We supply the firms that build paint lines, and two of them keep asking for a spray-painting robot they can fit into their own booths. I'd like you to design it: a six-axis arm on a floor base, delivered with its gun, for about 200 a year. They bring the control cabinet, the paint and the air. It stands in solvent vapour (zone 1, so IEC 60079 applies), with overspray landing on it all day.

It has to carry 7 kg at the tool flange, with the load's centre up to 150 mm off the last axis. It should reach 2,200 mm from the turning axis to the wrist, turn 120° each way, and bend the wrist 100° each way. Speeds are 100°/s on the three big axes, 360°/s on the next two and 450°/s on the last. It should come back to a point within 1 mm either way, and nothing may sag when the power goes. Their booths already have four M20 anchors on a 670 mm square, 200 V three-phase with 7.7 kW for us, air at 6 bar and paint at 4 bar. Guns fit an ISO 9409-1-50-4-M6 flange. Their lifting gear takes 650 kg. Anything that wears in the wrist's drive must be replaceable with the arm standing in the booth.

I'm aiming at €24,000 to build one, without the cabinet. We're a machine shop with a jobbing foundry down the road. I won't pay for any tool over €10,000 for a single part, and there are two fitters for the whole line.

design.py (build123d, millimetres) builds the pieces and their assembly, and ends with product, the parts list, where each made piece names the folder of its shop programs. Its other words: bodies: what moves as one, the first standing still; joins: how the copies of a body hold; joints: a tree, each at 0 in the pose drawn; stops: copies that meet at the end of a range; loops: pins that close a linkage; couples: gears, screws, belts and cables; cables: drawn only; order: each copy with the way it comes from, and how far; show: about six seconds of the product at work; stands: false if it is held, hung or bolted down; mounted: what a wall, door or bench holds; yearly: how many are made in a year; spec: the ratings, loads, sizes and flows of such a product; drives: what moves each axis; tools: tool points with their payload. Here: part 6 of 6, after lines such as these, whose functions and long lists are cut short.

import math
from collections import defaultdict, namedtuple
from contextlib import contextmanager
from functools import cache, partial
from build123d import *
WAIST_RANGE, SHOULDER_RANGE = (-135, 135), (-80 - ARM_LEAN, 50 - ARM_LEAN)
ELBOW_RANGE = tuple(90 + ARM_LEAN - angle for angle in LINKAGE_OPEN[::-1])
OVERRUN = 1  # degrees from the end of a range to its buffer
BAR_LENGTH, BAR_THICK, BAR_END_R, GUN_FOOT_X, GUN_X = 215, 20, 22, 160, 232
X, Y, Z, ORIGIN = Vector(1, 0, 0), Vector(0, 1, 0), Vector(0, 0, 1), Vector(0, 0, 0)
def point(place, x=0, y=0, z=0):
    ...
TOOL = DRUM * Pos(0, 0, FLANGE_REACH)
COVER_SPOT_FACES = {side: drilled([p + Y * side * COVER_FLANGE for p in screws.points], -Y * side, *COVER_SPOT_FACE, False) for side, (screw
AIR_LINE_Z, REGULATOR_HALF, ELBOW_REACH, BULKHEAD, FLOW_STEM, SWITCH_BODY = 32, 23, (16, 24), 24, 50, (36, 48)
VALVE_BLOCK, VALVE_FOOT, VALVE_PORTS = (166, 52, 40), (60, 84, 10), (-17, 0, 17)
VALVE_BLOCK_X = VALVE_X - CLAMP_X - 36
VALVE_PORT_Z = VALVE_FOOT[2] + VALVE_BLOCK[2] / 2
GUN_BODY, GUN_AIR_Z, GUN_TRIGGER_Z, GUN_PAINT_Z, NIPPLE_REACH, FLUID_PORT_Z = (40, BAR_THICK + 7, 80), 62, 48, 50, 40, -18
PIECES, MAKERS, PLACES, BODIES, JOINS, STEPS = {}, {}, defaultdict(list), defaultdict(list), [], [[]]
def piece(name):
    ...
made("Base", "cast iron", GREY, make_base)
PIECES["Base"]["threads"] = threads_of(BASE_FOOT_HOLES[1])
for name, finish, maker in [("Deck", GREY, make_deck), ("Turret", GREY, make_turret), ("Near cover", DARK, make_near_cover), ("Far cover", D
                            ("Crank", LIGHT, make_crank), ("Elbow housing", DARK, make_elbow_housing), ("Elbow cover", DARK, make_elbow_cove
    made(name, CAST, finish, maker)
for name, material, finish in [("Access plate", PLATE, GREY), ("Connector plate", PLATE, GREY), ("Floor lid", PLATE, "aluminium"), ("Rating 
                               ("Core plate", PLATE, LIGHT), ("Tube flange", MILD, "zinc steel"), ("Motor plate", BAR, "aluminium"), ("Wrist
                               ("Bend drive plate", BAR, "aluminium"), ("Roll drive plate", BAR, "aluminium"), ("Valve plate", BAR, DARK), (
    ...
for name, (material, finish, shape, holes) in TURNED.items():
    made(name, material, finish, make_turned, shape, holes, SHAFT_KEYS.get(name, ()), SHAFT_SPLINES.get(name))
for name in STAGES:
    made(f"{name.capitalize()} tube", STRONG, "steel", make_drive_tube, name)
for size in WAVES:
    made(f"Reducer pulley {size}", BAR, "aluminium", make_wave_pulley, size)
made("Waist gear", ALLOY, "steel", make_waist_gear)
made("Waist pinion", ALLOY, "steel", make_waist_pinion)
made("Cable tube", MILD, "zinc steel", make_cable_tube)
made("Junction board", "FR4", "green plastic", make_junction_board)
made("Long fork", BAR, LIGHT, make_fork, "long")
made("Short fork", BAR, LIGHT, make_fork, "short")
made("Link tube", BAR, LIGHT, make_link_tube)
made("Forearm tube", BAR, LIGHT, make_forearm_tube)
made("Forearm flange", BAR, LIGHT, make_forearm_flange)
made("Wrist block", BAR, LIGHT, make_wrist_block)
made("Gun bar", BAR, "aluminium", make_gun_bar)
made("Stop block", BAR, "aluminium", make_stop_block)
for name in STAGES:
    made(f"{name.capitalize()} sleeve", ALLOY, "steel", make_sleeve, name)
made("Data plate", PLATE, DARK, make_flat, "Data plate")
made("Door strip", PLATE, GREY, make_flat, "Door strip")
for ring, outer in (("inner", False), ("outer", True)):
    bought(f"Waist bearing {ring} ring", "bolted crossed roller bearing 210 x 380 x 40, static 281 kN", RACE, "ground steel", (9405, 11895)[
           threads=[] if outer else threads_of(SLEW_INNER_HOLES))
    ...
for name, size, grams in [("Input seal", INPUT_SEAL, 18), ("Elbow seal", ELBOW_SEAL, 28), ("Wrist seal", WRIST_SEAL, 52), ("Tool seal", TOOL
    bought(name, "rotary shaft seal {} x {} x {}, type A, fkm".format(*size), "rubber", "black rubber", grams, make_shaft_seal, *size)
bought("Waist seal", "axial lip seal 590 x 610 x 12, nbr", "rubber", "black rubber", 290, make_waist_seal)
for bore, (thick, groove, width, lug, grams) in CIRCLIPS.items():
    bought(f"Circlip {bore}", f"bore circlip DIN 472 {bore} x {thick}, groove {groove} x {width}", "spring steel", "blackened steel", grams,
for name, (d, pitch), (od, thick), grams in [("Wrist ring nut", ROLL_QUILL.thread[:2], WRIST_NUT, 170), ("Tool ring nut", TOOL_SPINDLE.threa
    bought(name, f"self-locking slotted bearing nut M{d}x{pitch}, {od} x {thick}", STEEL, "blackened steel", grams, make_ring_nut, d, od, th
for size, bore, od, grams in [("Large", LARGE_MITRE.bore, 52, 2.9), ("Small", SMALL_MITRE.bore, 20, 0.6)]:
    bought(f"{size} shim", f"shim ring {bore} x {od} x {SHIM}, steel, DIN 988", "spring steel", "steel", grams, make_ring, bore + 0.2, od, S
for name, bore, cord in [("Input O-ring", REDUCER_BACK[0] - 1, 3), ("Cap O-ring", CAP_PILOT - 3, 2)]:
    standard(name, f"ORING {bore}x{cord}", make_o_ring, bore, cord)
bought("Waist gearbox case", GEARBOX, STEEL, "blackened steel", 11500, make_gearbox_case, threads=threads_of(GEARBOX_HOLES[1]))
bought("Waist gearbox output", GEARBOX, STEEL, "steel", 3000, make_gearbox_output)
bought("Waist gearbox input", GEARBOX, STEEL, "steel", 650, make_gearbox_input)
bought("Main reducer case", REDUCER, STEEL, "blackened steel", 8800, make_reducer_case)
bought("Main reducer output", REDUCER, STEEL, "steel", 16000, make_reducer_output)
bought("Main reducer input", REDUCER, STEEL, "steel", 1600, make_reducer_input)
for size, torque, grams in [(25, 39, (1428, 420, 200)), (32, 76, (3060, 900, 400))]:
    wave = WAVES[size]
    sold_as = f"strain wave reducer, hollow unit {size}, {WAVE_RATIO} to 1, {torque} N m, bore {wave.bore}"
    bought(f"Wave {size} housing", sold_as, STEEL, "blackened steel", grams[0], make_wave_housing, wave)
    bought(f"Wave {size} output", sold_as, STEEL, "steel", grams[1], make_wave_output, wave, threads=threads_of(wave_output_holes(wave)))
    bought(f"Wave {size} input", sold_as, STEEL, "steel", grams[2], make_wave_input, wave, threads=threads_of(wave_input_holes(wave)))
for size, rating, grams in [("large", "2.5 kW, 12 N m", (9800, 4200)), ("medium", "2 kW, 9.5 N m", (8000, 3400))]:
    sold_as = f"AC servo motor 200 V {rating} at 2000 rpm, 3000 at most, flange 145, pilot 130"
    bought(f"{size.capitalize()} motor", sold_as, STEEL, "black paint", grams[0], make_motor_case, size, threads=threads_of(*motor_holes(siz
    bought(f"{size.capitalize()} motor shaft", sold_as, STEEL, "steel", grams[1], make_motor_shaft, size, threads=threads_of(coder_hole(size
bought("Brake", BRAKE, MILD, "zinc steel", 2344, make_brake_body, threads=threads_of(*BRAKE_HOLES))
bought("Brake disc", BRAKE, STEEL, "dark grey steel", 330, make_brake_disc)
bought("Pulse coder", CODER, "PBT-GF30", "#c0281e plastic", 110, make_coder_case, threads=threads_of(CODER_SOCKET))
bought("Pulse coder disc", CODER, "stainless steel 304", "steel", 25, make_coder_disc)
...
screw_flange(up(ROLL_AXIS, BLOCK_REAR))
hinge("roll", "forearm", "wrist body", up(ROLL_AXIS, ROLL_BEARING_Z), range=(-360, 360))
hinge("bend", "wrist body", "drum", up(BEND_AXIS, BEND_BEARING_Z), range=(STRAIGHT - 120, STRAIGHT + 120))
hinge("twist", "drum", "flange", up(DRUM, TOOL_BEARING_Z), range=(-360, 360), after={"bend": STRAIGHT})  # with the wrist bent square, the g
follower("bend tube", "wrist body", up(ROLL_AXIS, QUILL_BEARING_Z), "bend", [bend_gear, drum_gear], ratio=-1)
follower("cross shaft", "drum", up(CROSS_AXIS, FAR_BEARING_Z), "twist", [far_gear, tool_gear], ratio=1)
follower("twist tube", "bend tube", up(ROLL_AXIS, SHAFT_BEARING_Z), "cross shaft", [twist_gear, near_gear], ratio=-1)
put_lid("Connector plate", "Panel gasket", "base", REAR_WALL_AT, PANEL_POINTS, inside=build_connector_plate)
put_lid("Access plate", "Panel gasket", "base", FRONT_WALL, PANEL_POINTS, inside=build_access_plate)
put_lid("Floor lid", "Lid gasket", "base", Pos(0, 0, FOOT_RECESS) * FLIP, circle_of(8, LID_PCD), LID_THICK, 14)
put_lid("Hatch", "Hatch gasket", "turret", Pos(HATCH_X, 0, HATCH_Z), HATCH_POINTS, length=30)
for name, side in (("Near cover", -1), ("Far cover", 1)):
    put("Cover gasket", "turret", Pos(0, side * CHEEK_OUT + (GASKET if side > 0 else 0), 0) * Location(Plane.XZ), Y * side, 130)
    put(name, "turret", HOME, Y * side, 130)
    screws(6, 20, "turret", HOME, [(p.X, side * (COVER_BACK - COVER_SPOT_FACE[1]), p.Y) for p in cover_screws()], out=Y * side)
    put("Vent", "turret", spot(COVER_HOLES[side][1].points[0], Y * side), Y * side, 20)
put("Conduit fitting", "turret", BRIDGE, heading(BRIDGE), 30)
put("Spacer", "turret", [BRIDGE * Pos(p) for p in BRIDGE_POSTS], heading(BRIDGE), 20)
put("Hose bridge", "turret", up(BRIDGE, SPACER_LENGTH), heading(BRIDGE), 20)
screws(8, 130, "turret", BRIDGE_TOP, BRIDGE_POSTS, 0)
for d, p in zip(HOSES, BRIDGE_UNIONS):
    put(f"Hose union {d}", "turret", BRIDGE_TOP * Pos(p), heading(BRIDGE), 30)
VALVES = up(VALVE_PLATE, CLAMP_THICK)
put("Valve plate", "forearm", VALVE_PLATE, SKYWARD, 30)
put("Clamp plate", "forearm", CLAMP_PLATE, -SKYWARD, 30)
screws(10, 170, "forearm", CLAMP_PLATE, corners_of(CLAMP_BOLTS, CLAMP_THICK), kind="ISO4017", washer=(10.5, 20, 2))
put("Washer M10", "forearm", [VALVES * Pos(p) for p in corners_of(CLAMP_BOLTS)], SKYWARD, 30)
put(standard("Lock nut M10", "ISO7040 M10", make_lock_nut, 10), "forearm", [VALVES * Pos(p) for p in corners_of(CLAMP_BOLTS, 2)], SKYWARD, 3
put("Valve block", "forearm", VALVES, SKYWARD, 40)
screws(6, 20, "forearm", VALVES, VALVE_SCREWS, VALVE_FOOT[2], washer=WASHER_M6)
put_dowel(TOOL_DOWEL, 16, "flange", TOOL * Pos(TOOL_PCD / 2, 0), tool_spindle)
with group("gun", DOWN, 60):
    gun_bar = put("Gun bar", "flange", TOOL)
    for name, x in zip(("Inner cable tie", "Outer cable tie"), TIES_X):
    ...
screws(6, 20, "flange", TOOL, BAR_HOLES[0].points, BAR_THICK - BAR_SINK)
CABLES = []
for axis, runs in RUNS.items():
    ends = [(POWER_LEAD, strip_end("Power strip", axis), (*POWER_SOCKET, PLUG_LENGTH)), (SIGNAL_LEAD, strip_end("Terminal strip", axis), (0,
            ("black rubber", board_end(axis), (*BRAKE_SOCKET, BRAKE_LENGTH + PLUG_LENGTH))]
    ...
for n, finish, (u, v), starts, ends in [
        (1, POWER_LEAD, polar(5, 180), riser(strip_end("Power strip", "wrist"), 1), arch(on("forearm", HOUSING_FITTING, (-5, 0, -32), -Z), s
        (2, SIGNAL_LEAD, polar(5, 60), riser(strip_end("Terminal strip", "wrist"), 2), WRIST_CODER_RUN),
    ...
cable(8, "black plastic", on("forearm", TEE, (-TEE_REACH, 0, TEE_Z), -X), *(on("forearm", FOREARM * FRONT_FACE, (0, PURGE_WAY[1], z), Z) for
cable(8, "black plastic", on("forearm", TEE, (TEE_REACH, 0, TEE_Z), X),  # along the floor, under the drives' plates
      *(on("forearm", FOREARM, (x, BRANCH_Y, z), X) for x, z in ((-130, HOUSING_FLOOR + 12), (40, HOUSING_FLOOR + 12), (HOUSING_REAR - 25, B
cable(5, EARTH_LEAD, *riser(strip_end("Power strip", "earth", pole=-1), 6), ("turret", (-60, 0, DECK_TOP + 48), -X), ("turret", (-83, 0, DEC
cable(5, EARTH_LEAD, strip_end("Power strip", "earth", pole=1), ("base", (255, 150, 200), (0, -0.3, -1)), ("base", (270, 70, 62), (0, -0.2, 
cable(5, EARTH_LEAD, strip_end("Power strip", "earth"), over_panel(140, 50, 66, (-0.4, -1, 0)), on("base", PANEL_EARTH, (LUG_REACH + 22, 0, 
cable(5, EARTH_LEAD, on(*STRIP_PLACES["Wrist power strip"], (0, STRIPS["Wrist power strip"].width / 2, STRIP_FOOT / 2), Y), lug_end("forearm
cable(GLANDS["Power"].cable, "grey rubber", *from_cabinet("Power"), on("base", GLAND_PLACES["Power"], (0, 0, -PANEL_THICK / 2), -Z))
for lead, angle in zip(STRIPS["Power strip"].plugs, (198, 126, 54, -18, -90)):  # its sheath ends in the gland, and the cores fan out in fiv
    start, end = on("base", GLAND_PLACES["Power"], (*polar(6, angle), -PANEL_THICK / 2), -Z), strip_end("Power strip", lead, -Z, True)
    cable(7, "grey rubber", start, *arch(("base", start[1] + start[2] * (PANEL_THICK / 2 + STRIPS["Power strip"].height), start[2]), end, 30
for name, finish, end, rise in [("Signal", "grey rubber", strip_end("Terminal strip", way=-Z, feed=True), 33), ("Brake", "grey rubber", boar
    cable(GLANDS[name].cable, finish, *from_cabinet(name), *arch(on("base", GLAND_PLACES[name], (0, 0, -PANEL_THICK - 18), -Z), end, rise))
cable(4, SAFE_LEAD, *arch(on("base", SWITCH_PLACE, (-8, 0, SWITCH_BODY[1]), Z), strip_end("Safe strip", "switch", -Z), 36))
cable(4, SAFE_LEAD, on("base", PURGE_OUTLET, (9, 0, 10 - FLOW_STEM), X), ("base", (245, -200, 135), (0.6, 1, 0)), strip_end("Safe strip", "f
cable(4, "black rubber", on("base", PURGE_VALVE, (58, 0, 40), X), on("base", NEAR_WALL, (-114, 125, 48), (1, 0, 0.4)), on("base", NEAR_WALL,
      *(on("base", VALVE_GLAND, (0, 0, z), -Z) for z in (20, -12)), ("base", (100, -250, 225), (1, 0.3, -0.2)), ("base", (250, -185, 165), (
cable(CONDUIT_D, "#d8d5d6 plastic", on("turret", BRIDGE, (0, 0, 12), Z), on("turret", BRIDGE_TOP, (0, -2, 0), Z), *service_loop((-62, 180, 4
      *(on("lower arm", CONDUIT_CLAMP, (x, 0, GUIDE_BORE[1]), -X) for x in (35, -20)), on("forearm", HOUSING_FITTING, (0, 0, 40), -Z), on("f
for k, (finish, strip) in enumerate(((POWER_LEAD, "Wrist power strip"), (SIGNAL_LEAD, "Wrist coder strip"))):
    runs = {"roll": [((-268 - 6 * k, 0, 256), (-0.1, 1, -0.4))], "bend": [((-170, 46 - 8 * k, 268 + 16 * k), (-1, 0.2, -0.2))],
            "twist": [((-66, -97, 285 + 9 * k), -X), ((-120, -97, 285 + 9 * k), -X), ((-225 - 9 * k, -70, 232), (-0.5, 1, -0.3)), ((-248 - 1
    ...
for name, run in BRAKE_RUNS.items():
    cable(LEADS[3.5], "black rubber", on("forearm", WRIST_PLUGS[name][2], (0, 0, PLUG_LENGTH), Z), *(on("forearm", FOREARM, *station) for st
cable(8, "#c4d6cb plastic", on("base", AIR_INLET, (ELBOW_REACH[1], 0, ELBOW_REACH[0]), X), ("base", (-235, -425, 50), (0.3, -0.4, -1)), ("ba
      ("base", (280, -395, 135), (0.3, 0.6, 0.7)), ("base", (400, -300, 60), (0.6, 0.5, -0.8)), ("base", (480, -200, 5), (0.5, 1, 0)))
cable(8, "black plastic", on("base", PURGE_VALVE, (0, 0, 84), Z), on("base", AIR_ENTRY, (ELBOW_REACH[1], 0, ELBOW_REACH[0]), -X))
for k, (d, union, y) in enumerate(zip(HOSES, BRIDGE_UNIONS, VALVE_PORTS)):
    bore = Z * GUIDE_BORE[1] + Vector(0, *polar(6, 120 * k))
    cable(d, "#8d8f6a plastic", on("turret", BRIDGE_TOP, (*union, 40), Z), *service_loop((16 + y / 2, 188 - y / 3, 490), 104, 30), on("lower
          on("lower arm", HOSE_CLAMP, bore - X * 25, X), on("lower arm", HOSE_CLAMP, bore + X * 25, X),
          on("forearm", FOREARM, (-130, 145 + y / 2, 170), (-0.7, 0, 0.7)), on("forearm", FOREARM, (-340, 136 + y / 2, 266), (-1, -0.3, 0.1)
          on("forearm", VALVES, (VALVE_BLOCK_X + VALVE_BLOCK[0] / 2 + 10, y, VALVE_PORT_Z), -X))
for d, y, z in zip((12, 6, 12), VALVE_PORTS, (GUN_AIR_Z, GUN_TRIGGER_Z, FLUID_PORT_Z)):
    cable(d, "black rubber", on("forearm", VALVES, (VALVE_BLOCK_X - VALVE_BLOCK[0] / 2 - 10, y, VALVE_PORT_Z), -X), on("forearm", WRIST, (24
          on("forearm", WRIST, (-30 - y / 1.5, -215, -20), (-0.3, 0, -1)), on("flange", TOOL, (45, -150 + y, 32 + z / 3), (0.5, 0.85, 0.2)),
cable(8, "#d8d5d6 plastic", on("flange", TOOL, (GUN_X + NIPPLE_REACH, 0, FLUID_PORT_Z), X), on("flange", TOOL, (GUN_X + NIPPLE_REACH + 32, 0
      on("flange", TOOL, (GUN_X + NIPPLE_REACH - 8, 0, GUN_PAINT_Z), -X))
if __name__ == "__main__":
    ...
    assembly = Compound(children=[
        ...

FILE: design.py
        *[at * piece("Clamp plate") for at in PLACES["Clamp plate"]],  # Clamp plate
        *[at * piece("Side lid") for at in PLACES["Side lid"]],  # Side lid
        *[at * piece("Disc ring") for at in PLACES["Disc ring"]],  # Disc ring
        *[at * piece("Mesh bush") for at in PLACES["Mesh bush"]],  # Mesh bush
        *[at * piece("Pin cap") for at in PLACES["Pin cap"]],  # Pin cap
        *[at * piece("Gear cap") for at in PLACES["Gear cap"]],  # Gear cap
        *[at * piece("Wrist shim") for at in PLACES["Wrist shim"]],  # Wrist shim
        *[at * piece("Tool shim") for at in PLACES["Tool shim"]],  # Tool shim
        *[at * piece("Cable disc") for at in PLACES["Cable disc"]],  # Cable disc
        *[at * piece("Panel gasket") for at in PLACES["Panel gasket"]],  # Panel gasket
        *[at * piece("Lid gasket") for at in PLACES["Lid gasket"]],  # Lid gasket
        *[at * piece("Hatch gasket") for at in PLACES["Hatch gasket"]],  # Hatch gasket
        *[at * piece("Cover gasket") for at in PLACES["Cover gasket"]],  # Cover gasket
        *[at * piece("Side gasket") for at in PLACES["Side gasket"]],  # Side gasket
        *[at * piece("Elbow gasket") for at in PLACES["Elbow gasket"]],  # Elbow gasket
        *[at * piece("Input housing") for at in PLACES["Input housing"]],  # Input housing
        *[at * piece("Journal") for at in PLACES["Journal"]],  # Journal
        *[at * piece("Link pin") for at in PLACES["Link pin"]],  # Link pin
        *[at * piece("Pin spacer") for at in PLACES["Pin spacer"]],  # Pin spacer
        *[at * piece("Elbow shaft") for at in PLACES["Elbow shaft"]],  # Elbow shaft
        *[at * piece("Elbow sleeve") for at in PLACES["Elbow sleeve"]],  # Elbow sleeve
        *[at * piece("Spacer") for at in PLACES["Spacer"]],  # Spacer
        *[at * piece("Roll quill") for at in PLACES["Roll quill"]],  # Roll quill
        *[at * piece("Bend quill") for at in PLACES["Bend quill"]],  # Bend quill
        *[at * piece("Twist shaft") for at in PLACES["Twist shaft"]],  # Twist shaft
        *[at * piece("Bend spindle") for at in PLACES["Bend spindle"]],  # Bend spindle
        *[at * piece("Cross shaft") for at in PLACES["Cross shaft"]],  # Cross shaft
        *[at * piece("Tool spindle") for at in PLACES["Tool spindle"]],  # Tool spindle
        *[at * piece("Bend retainer") for at in PLACES["Bend retainer"]],  # Bend retainer
        *[at * piece("Tool retainer") for at in PLACES["Tool retainer"]],  # Tool retainer
        *[at * piece("Wrist cap") for at in PLACES["Wrist cap"]],  # Wrist cap
        *[at * piece("Plate spacer") for at in PLACES["Plate spacer"]],  # Plate spacer
        *[at * piece("Setting ring") for at in PLACES["Setting ring"]],  # Setting ring
        *[at * piece("Twist hub") for at in PLACES["Twist hub"]],  # Twist hub
        *[at * piece("Bend hub") for at in PLACES["Bend hub"]],  # Bend hub
        *[at * piece("Roll hub") for at in PLACES["Roll hub"]],  # Roll hub
        *[at * piece("Twist tube") for at in PLACES["Twist tube"]],  # Twist tube
        *[at * piece("Bend tube") for at in PLACES["Bend tube"]],  # Bend tube
        *[at * piece("Roll tube") for at in PLACES["Roll tube"]],  # Roll tube
        *[at * piece("Reducer pulley 32") for at in PLACES["Reducer pulley 32"]],  # Reducer pulley 32
        *[at * piece("Reducer pulley 25") for at in PLACES["Reducer pulley 25"]],  # Reducer pulley 25
        *[at * piece("Waist gear") for at in PLACES["Waist gear"]],  # Waist gear
        *[at * piece("Waist pinion") for at in PLACES["Waist pinion"]],  # Waist pinion
        *[at * piece("Cable tube") for at in PLACES["Cable tube"]],  # Cable tube
        *[at * piece("Junction board") for at in PLACES["Junction board"]],  # Junction board
        *[at * piece("Long fork") for at in PLACES["Long fork"]],  # Long fork
        *[at * piece("Short fork") for at in PLACES["Short fork"]],  # Short fork
        *[at * piece("Link tube") for at in PLACES["Link tube"]],  # Link tube
        *[at * piece("Forearm tube") for at in PLACES["Forearm tube"]],  # Forearm tube
        *[at * piece("Forearm flange") for at in PLACES["Forearm flange"]],  # Forearm flange
        *[at * piece("Wrist block") for at in PLACES["Wrist block"]],  # Wrist block
        *[at * piece("Gun bar") for at in PLACES["Gun bar"]],  # Gun bar
        *[at * piece("Stop block") for at in PLACES["Stop block"]],  # Stop block
        *[at * piece("Twist sleeve") for at in PLACES["Twist sleeve"]],  # Twist sleeve
        *[at * piece("Bend sleeve") for at in PLACES["Bend sleeve"]],  # Bend sleeve
        *[at * piece("Roll sleeve") for at in PLACES["Roll sleeve"]],  # Roll sleeve
        *[at * piece("Data plate") for at in PLACES["Data plate"]],  # Data plate
        *[at * piece("Door strip") for at in PLACES["Door strip"]],  # Door strip
        *[at * piece("Waist bearing inner ring") for at in PLACES["Waist bearing inner ring"]],  # Waist bearing inner ring
        *[at * piece("Wrist bearing inner ring") for at in PLACES["Wrist bearing inner ring"]],  # Wrist bearing inner ring
        *[at * piece("Tool bearing inner ring") for at in PLACES["Tool bearing inner ring"]],  # Tool bearing inner ring
        *[at * piece("Elbow bearing inner ring") for at in PLACES["Elbow bearing inner ring"]],  # Elbow bearing inner ring
        *[at * piece("Support bearing inner ring") for at in PLACES["Support bearing inner ring"]],  # Support bearing inner ring
        *[at * piece("Input bearing inner ring") for at in PLACES["Input bearing inner ring"]],  # Input bearing inner ring
        *[at * piece("Quill bearing inner ring") for at in PLACES["Quill bearing inner ring"]],  # Quill bearing inner ring
        *[at * piece("Tail bearing inner ring") for at in PLACES["Tail bearing inner ring"]],  # Tail bearing inner ring
        *[at * piece("Eye bearing inner ring") for at in PLACES["Eye bearing inner ring"]],  # Eye bearing inner ring
        *[at * piece("Shaft bearing inner ring") for at in PLACES["Shaft bearing inner ring"]],  # Shaft bearing inner ring
        *[at * piece("Waist bearing outer ring") for at in PLACES["Waist bearing outer ring"]],  # Waist bearing outer ring
        *[at * piece("Wrist bearing outer ring") for at in PLACES["Wrist bearing outer ring"]],  # Wrist bearing outer ring
        *[at * piece("Tool bearing outer ring") for at in PLACES["Tool bearing outer ring"]],  # Tool bearing outer ring
        *[at * piece("Elbow bearing outer ring") for at in PLACES["Elbow bearing outer ring"]],  # Elbow bearing outer ring
        *[at * piece("Support bearing outer ring") for at in PLACES["Support bearing outer ring"]],  # Support bearing outer ring
        *[at * piece("Input bearing outer ring") for at in PLACES["Input bearing outer ring"]],  # Input bearing outer ring
        *[at * piece("Quill bearing outer ring") for at in PLACES["Quill bearing outer ring"]],  # Quill bearing outer ring
        *[at * piece("Tail bearing outer ring") for at in PLACES["Tail bearing outer ring"]],  # Tail bearing outer ring
        *[at * piece("Eye bearing outer ring") for at in PLACES["Eye bearing outer ring"]],  # Eye bearing outer ring
        *[at * piece("Shaft bearing outer ring") for at in PLACES["Shaft bearing outer ring"]],  # Shaft bearing outer ring
        *[at * piece("Input seal") for at in PLACES["Input seal"]],  # Input seal
        *[at * piece("Elbow seal") for at in PLACES["Elbow seal"]],  # Elbow seal
        *[at * piece("Wrist seal") for at in PLACES["Wrist seal"]],  # Wrist seal
        *[at * piece("Tool seal") for at in PLACES["Tool seal"]],  # Tool seal
        *[at * piece("Bend seal") for at in PLACES["Bend seal"]],  # Bend seal
        *[at * piece("Twist seal") for at in PLACES["Twist seal"]],  # Twist seal
        *[at * piece("Waist seal") for at in PLACES["Waist seal"]],  # Waist seal
        *[at * piece("Circlip 30") for at in PLACES["Circlip 30"]],  # Circlip 30
        *[at * piece("Circlip 55") for at in PLACES["Circlip 55"]],  # Circlip 55
        *[at * piece("Circlip 72") for at in PLACES["Circlip 72"]],  # Circlip 72
        *[at * piece("Wrist ring nut") for at in PLACES["Wrist ring nut"]],  # Wrist ring nut
        *[at * piece("Tool ring nut") for at in PLACES["Tool ring nut"]],  # Tool ring nut
        *[at * piece("Large shim") for at in PLACES["Large shim"]],  # Large shim
        *[at * piece("Small shim") for at in PLACES["Small shim"]],  # Small shim
        *[at * piece("Input O-ring") for at in PLACES["Input O-ring"]],  # Input O-ring
        *[at * piece("Cap O-ring") for at in PLACES["Cap O-ring"]],  # Cap O-ring
        *[at * piece("Waist gearbox case") for at in PLACES["Waist gearbox case"]],  # Waist gearbox case
        *[at * piece("Waist gearbox output") for at in PLACES["Waist gearbox output"]],  # Waist gearbox output
        *[at * piece("Waist gearbox input") for at in PLACES["Waist gearbox input"]],  # Waist gearbox input
        *[at * piece("Main reducer case") for at in PLACES["Main reducer case"]],  # Main reducer case
        *[at * piece("Main reducer output") for at in PLACES["Main reducer output"]],  # Main reducer output
        *[at * piece("Main reducer input") for at in PLACES["Main reducer input"]],  # Main reducer input
        *[at * piece("Wave 25 housing") for at in PLACES["Wave 25 housing"]],  # Wave 25 housing
        *[at * piece("Wave 25 output") for at in PLACES["Wave 25 output"]],  # Wave 25 output
        *[at * piece("Wave 25 input") for at in PLACES["Wave 25 input"]],  # Wave 25 input
        *[at * piece("Wave 32 housing") for at in PLACES["Wave 32 housing"]],  # Wave 32 housing
        *[at * piece("Wave 32 output") for at in PLACES["Wave 32 output"]],  # Wave 32 output
        *[at * piece("Wave 32 input") for at in PLACES["Wave 32 input"]],  # Wave 32 input
        *[at * piece("Large motor") for at in PLACES["Large motor"]],  # Large motor
        *[at * piece("Large motor shaft") for at in PLACES["Large motor shaft"]],  # Large motor shaft
        *[at * piece("Medium motor") for at in PLACES["Medium motor"]],  # Medium motor
        *[at * piece("Medium motor shaft") for at in PLACES["Medium motor shaft"]],  # Medium motor shaft
        *[at * piece("Brake") for at in PLACES["Brake"]],  # Brake
        *[at * piece("Brake disc") for at in PLACES["Brake disc"]],  # Brake disc
        *[at * piece("Pulse coder") for at in PLACES["Pulse coder"]],  # Pulse coder
        *[at * piece("Pulse coder disc") for at in PLACES["Pulse coder disc"]],  # Pulse coder disc
        *[at * piece("Wrist motor") for at in PLACES["Wrist motor"]],  # Wrist motor
        *[at * piece("Wrist motor shaft") for at in PLACES["Wrist motor shaft"]],  # Wrist motor shaft
        *[at * piece("Wrist motor brake") for at in PLACES["Wrist motor brake"]],  # Wrist motor brake
        *[at * piece("Wrist motor encoder") for at in PLACES["Wrist motor encoder"]],  # Wrist motor encoder
        *[at * piece("Power plug") for at in PLACES["Power plug"]],  # Power plug
        *[at * piece("Wrist power plug") for at in PLACES["Wrist power plug"]],  # Wrist power plug
        *[at * piece("Small plug") for at in PLACES["Small plug"]],  # Small plug
        *[at * piece("Brake plug") for at in PLACES["Brake plug"]],  # Brake plug
        *[at * piece("Main pulley") for at in PLACES["Main pulley"]],  # Main pulley
        *[at * piece("Main belt") for at in PLACES["Main belt"]],  # Main belt
        *[at * piece("Wrist pulley") for at in PLACES["Wrist pulley"]],  # Wrist pulley
        *[at * piece("Wrist belt") for at in PLACES["Wrist belt"]],  # Wrist belt
        *[at * piece("Large mitre gear") for at in PLACES["Large mitre gear"]],  # Large mitre gear
        *[at * piece("Small mitre gear") for at in PLACES["Small mitre gear"]],  # Small mitre gear
        *[at * piece("Waist buffer") for at in PLACES["Waist buffer"]],  # Waist buffer
        *[at * piece("Long buffer") for at in PLACES["Long buffer"]],  # Long buffer
        *[at * piece("Short buffer") for at in PLACES["Short buffer"]],  # Short buffer
        *[at * piece("Grease nipple") for at in PLACES["Grease nipple"]],  # Grease nipple
        *[at * piece("Grease plug") for at in PLACES["Grease plug"]],  # Grease plug
        *[at * piece("Drain plug") for at in PLACES["Drain plug"]],  # Drain plug
        *[at * piece("Test plug") for at in PLACES["Test plug"]],  # Test plug
        *[at * piece("Lock plug") for at in PLACES["Lock plug"]],  # Lock plug
        *[at * piece("Handle") for at in PLACES["Handle"]],  # Handle
        *[at * piece("Large washer M8") for at in PLACES["Large washer M8"]],  # Large washer M8
        *[at * piece("Inner cable tie") for at in PLACES["Inner cable tie"]],  # Inner cable tie
        *[at * piece("Outer cable tie") for at in PLACES["Outer cable tie"]],  # Outer cable tie
        *[at * piece("Vent") for at in PLACES["Vent"]],  # Vent
        *[at * piece("Flow switch") for at in PLACES["Flow switch"]],  # Flow switch
        *[at * piece("Cable gland") for at in PLACES["Cable gland"]],  # Cable gland
        *[at * piece("Conduit fitting") for at in PLACES["Conduit fitting"]],  # Conduit fitting
        *[at * piece("Power gland") for at in PLACES["Power gland"]],  # Power gland
        *[at * piece("Signal gland") for at in PLACES["Signal gland"]],  # Signal gland
        *[at * piece("Brake gland") for at in PLACES["Brake gland"]],  # Brake gland
        *[at * piece("Safe gland") for at in PLACES["Safe gland"]],  # Safe gland
        *[at * piece("Earth lug") for at in PLACES["Earth lug"]],  # Earth lug
        *[at * piece("Harness clamp") for at in PLACES["Harness clamp"]],  # Harness clamp
        *[at * piece("Edge guard") for at in PLACES["Edge guard"]],  # Edge guard
        *[at * piece("Pressure switch") for at in PLACES["Pressure switch"]],  # Pressure switch
        *[at * piece("Hose union 8") for at in PLACES["Hose union 8"]],  # Hose union 8
        *[at * piece("Hose union 6") for at in PLACES["Hose union 6"]],  # Hose union 6
        *[at * piece("Air elbow") for at in PLACES["Air elbow"]],  # Air elbow
        *[at * piece("Bulkhead elbow") for at in PLACES["Bulkhead elbow"]],  # Bulkhead elbow
        *[at * piece("Purge tee") for at in PLACES["Purge tee"]],  # Purge tee
        *[at * piece("Power strip") for at in PLACES["Power strip"]],  # Power strip
        *[at * piece("Terminal strip") for at in PLACES["Terminal strip"]],  # Terminal strip
        *[at * piece("Safe strip") for at in PLACES["Safe strip"]],  # Safe strip
        *[at * piece("Wrist power strip") for at in PLACES["Wrist power strip"]],  # Wrist power strip
        *[at * piece("Wrist coder strip") for at in PLACES["Wrist coder strip"]],  # Wrist coder strip
        *[at * piece("Wrist brake strip") for at in PLACES["Wrist brake strip"]],  # Wrist brake strip
        *[at * piece("Battery box") for at in PLACES["Battery box"]],  # Battery box
        *[at * piece("Board spacer") for at in PLACES["Board spacer"]],  # Board spacer
        *[at * piece("Hose clamp") for at in PLACES["Hose clamp"]],  # Hose clamp
        *[at * piece("Air regulator") for at in PLACES["Air regulator"]],  # Air regulator
        *[at * piece("Air regulator knob") for at in PLACES["Air regulator knob"]],  # Air regulator knob
        *[at * piece("Air regulator bowl") for at in PLACES["Air regulator bowl"]],  # Air regulator bowl
        *[at * piece("Purge valve") for at in PLACES["Purge valve"]],  # Purge valve
        *[at * piece("Valve block") for at in PLACES["Valve block"]],  # Valve block
        *[at * piece("Spray gun") for at in PLACES["Spray gun"]],  # Spray gun
        *[at * piece("Air cap") for at in PLACES["Air cap"]],  # Air cap
        *[at * piece("Fluid regulator") for at in PLACES["Fluid regulator"]],  # Fluid regulator
        *[at * piece("Fluid gauge") for at in PLACES["Fluid gauge"]],  # Fluid gauge
        *[at * piece("Bolt M16x60") for at in PLACES["Bolt M16x60"]],  # Bolt M16x60
        *[at * piece("Nut M16") for at in PLACES["Nut M16"]],  # Nut M16
        *[at * piece("Screw M6x60") for at in PLACES["Screw M6x60"]],  # Screw M6x60
        *[at * piece("Screw M6x10") for at in PLACES["Screw M6x10"]],  # Screw M6x10
        *[at * piece("Washer M6") for at in PLACES["Washer M6"]],  # Washer M6
        *[at * piece("Dowel 12x30") for at in PLACES["Dowel 12x30"]],  # Dowel 12x30
        *[at * piece("Screw M16x70") for at in PLACES["Screw M16x70"]],  # Screw M16x70
        *[at * piece("Button screw M4x8") for at in PLACES["Button screw M4x8"]],  # Button screw M4x8
        *[at * piece("Screw M12x40") for at in PLACES["Screw M12x40"]],  # Screw M12x40
        *[at * piece("Screw M12x50") for at in PLACES["Screw M12x50"]],  # Screw M12x50
        *[at * piece("Key 12x8x45") for at in PLACES["Key 12x8x45"]],  # Key 12x8x45
        *[at * piece("Set screw M8x10") for at in PLACES["Set screw M8x10"]],  # Set screw M8x10
        *[at * piece("Key 10x8x45") for at in PLACES["Key 10x8x45"]],  # Key 10x8x45
        *[at * piece("Key 6x6x14") for at in PLACES["Key 6x6x14"]],  # Key 6x6x14
        *[at * piece("Screw M3x8") for at in PLACES["Screw M3x8"]],  # Screw M3x8

        *[at * piece("Screw M3x30") for at in PLACES["Screw M3x30"]],  # Screw M3x30
        *[at * piece("Screw M10x30") for at in PLACES["Screw M10x30"]],  # Screw M10x30
        *[at * piece("Screw M10x35") for at in PLACES["Screw M10x35"]],  # Screw M10x35
        *[at * piece("Set screw M4x6") for at in PLACES["Set screw M4x6"]],  # Set screw M4x6
        *[at * piece("Screw M6x30") for at in PLACES["Screw M6x30"]],  # Screw M6x30
        *[at * piece("Screw M12x45") for at in PLACES["Screw M12x45"]],  # Screw M12x45
        *[at * piece("Button screw M5x12") for at in PLACES["Button screw M5x12"]],  # Button screw M5x12
        *[at * piece("Button screw M6x16") for at in PLACES["Button screw M6x16"]],  # Button screw M6x16
        *[at * piece("Screw M16x100") for at in PLACES["Screw M16x100"]],  # Screw M16x100
        *[at * piece("Screw M12x60") for at in PLACES["Screw M12x60"]],  # Screw M12x60
        *[at * piece("Set screw M8x12") for at in PLACES["Set screw M8x12"]],  # Set screw M8x12
        *[at * piece("Washer M10") for at in PLACES["Washer M10"]],  # Washer M10
        *[at * piece("Set screw M8x40") for at in PLACES["Set screw M8x40"]],  # Set screw M8x40
        *[at * piece("Dowel 8x20") for at in PLACES["Dowel 8x20"]],  # Dowel 8x20
        *[at * piece("Screw M3x20") for at in PLACES["Screw M3x20"]],  # Screw M3x20
        *[at * piece("Screw M3x16") for at in PLACES["Screw M3x16"]],  # Screw M3x16
        *[at * piece("Screw M6x20") for at in PLACES["Screw M6x20"]],  # Screw M6x20
        *[at * piece("Screw M16x45") for at in PLACES["Screw M16x45"]],  # Screw M16x45
        *[at * piece("Screw M8x20") for at in PLACES["Screw M8x20"]],  # Screw M8x20
        *[at * piece("Screw M4x20") for at in PLACES["Screw M4x20"]],  # Screw M4x20
        *[at * piece("Screw M4x14") for at in PLACES["Screw M4x14"]],  # Screw M4x14
        *[at * piece("Key 5x5x25") for at in PLACES["Key 5x5x25"]],  # Key 5x5x25
        *[at * piece("Set screw M5x8") for at in PLACES["Set screw M5x8"]],  # Set screw M5x8
        *[at * piece("Washer M5") for at in PLACES["Washer M5"]],  # Washer M5
        *[at * piece("Screw M5x16") for at in PLACES["Screw M5x16"]],  # Screw M5x16
        *[at * piece("Screw M5x20") for at in PLACES["Screw M5x20"]],  # Screw M5x20
        *[at * piece("Tie rod M8x270") for at in PLACES["Tie rod M8x270"]],  # Tie rod M8x270
        *[at * piece("Nut M8") for at in PLACES["Nut M8"]],  # Nut M8
        *[at * piece("Screw M6x55") for at in PLACES["Screw M6x55"]],  # Screw M6x55
        *[at * piece("Button screw M5x14") for at in PLACES["Button screw M5x14"]],  # Button screw M5x14
        *[at * piece("Screw M10x40") for at in PLACES["Screw M10x40"]],  # Screw M10x40
        *[at * piece("Key 8x5x14") for at in PLACES["Key 8x5x14"]],  # Key 8x5x14
        *[at * piece("Set screw M3x6") for at in PLACES["Set screw M3x6"]],  # Set screw M3x6
        *[at * piece("Key 5x5x14") for at in PLACES["Key 5x5x14"]],  # Key 5x5x14
        *[at * piece("Button screw M4x12") for at in PLACES["Button screw M4x12"]],  # Button screw M4x12
        *[at * piece("Screw M4x12") for at in PLACES["Screw M4x12"]],  # Screw M4x12
        *[at * piece("Screw M4x10") for at in PLACES["Screw M4x10"]],  # Screw M4x10
        *[at * piece("Screw M6x14") for at in PLACES["Screw M6x14"]],  # Screw M6x14
        *[at * piece("Screw M8x130") for at in PLACES["Screw M8x130"]],  # Screw M8x130
        *[at * piece("Bolt M10x170") for at in PLACES["Bolt M10x170"]],  # Bolt M10x170
        *[at * piece("Lock nut M10") for at in PLACES["Lock nut M10"]],  # Lock nut M10
        *[at * piece("Dowel 6x16") for at in PLACES["Dowel 6x16"]],  # Dowel 6x16
        *[at * piece("Screw M5x30") for at in PLACES["Screw M5x30"]],  # Screw M5x30
    ])


def plain(value):
    """Vectors as lists of numbers."""
    if isinstance(value, dict):
        return {key: plain(item) for key, item in value.items()}
    if isinstance(value, (list, tuple, Vector)):
        return [plain(item) for item in value]
    return round(value, 6) if isinstance(value, float) else value


def drive(joint, rated, peak, speed, **more):
    return {"joint": joint, "by": MOTORS[joint][:2], "rated": rated, "peak": peak, "speed": speed, **more}


product = plain({
    "name": "P-100 paint robot",
    "yearly": 200,
    "pieces": PIECES,
    "bodies": BODIES,
    "joins": JOINS,
    "joints": sorted(JOINTS, key=lambda joint: TREE.index(joint["moves"]) if joint["moves"] in TREE else len(TREE)),
    "loops": [{"between": ["link", "forearm"], "at": UPPER_EYE.position, "axis": Y}],
    "couples": COUPLES,
    "stops": [{"joint": joint, "at": end + way * OVERRUN, "between": [buffer, struck]} for joint, ends, buffers, struck in [
        ("waist", WAIST_RANGE, waist_buffers, deck), ("shoulder", SHOULDER_RANGE, (arm_buffer, brow_buffer), arm), ("elbow", ELBOW_RANGE, elbow_buffers, crank)] for end, way, buffer in zip(ends, (-1, 1), buffers)],
    "drives": [  # the amplifiers limit each peak to what the gearing bears, and the elbow's to 2850 near the ends of the linkage's range
        drive("waist", 1000, 1600, 100, brake=True), drive("shoulder", 1500, 3900, 100, brake=True),
        drive("elbow", 900, 3000, 100, brake=True, **{"with": "shoulder"}),  # it acts at the crank, and through the link on the elbow
        drive("roll", 44, 130, 360, brake=True), drive("bend", 38, 98, 360, brake=True, **{"with": "roll"}),
        drive("twist", 14, 30, 450, brake=True, **{"with": "bend"})],  # the twist's motor turns with the roll as well
    "tools": [{"on": "Tool spindle-1", "at": TOOL.position, "payload_kg": 7}],  # with its centre up to 150 off the twist's axis: 10 N m and 0.16 kg m2; the gun as drawn, 1.7 kg, asks 3 N m
    "cables": CABLES,
    "order": STEPS[0],
    "show": [
        {"move": {"waist": -70, "shoulder": -25, "elbow": 17, "bend": 85}, "seconds": 1.3},
        {"move": {"waist": 70, "roll": 25, "twist": 40}, "seconds": 1.6},
        {"move": {"shoulder": -45, "elbow": 19, "bend": 115, "roll": -25}, "seconds": 0.6},
        {"move": {"waist": -70, "twist": -40}, "seconds": 1.6},
        {"move": {"waist": 0, "shoulder": 0, "elbow": 0, "roll": 0, "bend": 0, "twist": 0}, "seconds": 1.2}],
    "stands": False,
    "mounted": ["Base-1"],
    "spec": {"grams": 575000,
             "volts": 200, "watts": 7700,
             "flows": [{"of": "air", "bar": 6, "in": point(AIR_INLET, ELBOW_REACH[1] - 2, 0, ELBOW_REACH[0]), "out": point(PURGE_VALVE, 0, 0, 82), "bore": 3},
                       {"of": "paint", "bar": 4, "in": point(TOOL, GUN_X + NIPPLE_REACH - 10, 0, GUN_PAINT_Z), "out": point(TOOL, GUN_X, 0, GUN_BODY[2] + 22), "bore": 4},
                       *({"of": of, "bar": bar, "in": point(VALVES, VALVE_BLOCK_X + VALVE_BLOCK[0] / 2 + 8, y, VALVE_PORT_Z), "out": point(VALVES, VALVE_BLOCK_X - VALVE_BLOCK[0] / 2 - 8, y, VALVE_PORT_Z), "bore": 4}
                         for (of, bar), y in zip((("air", 6), ("air", 6), ("paint", 4)), VALVE_PORTS))]},
})
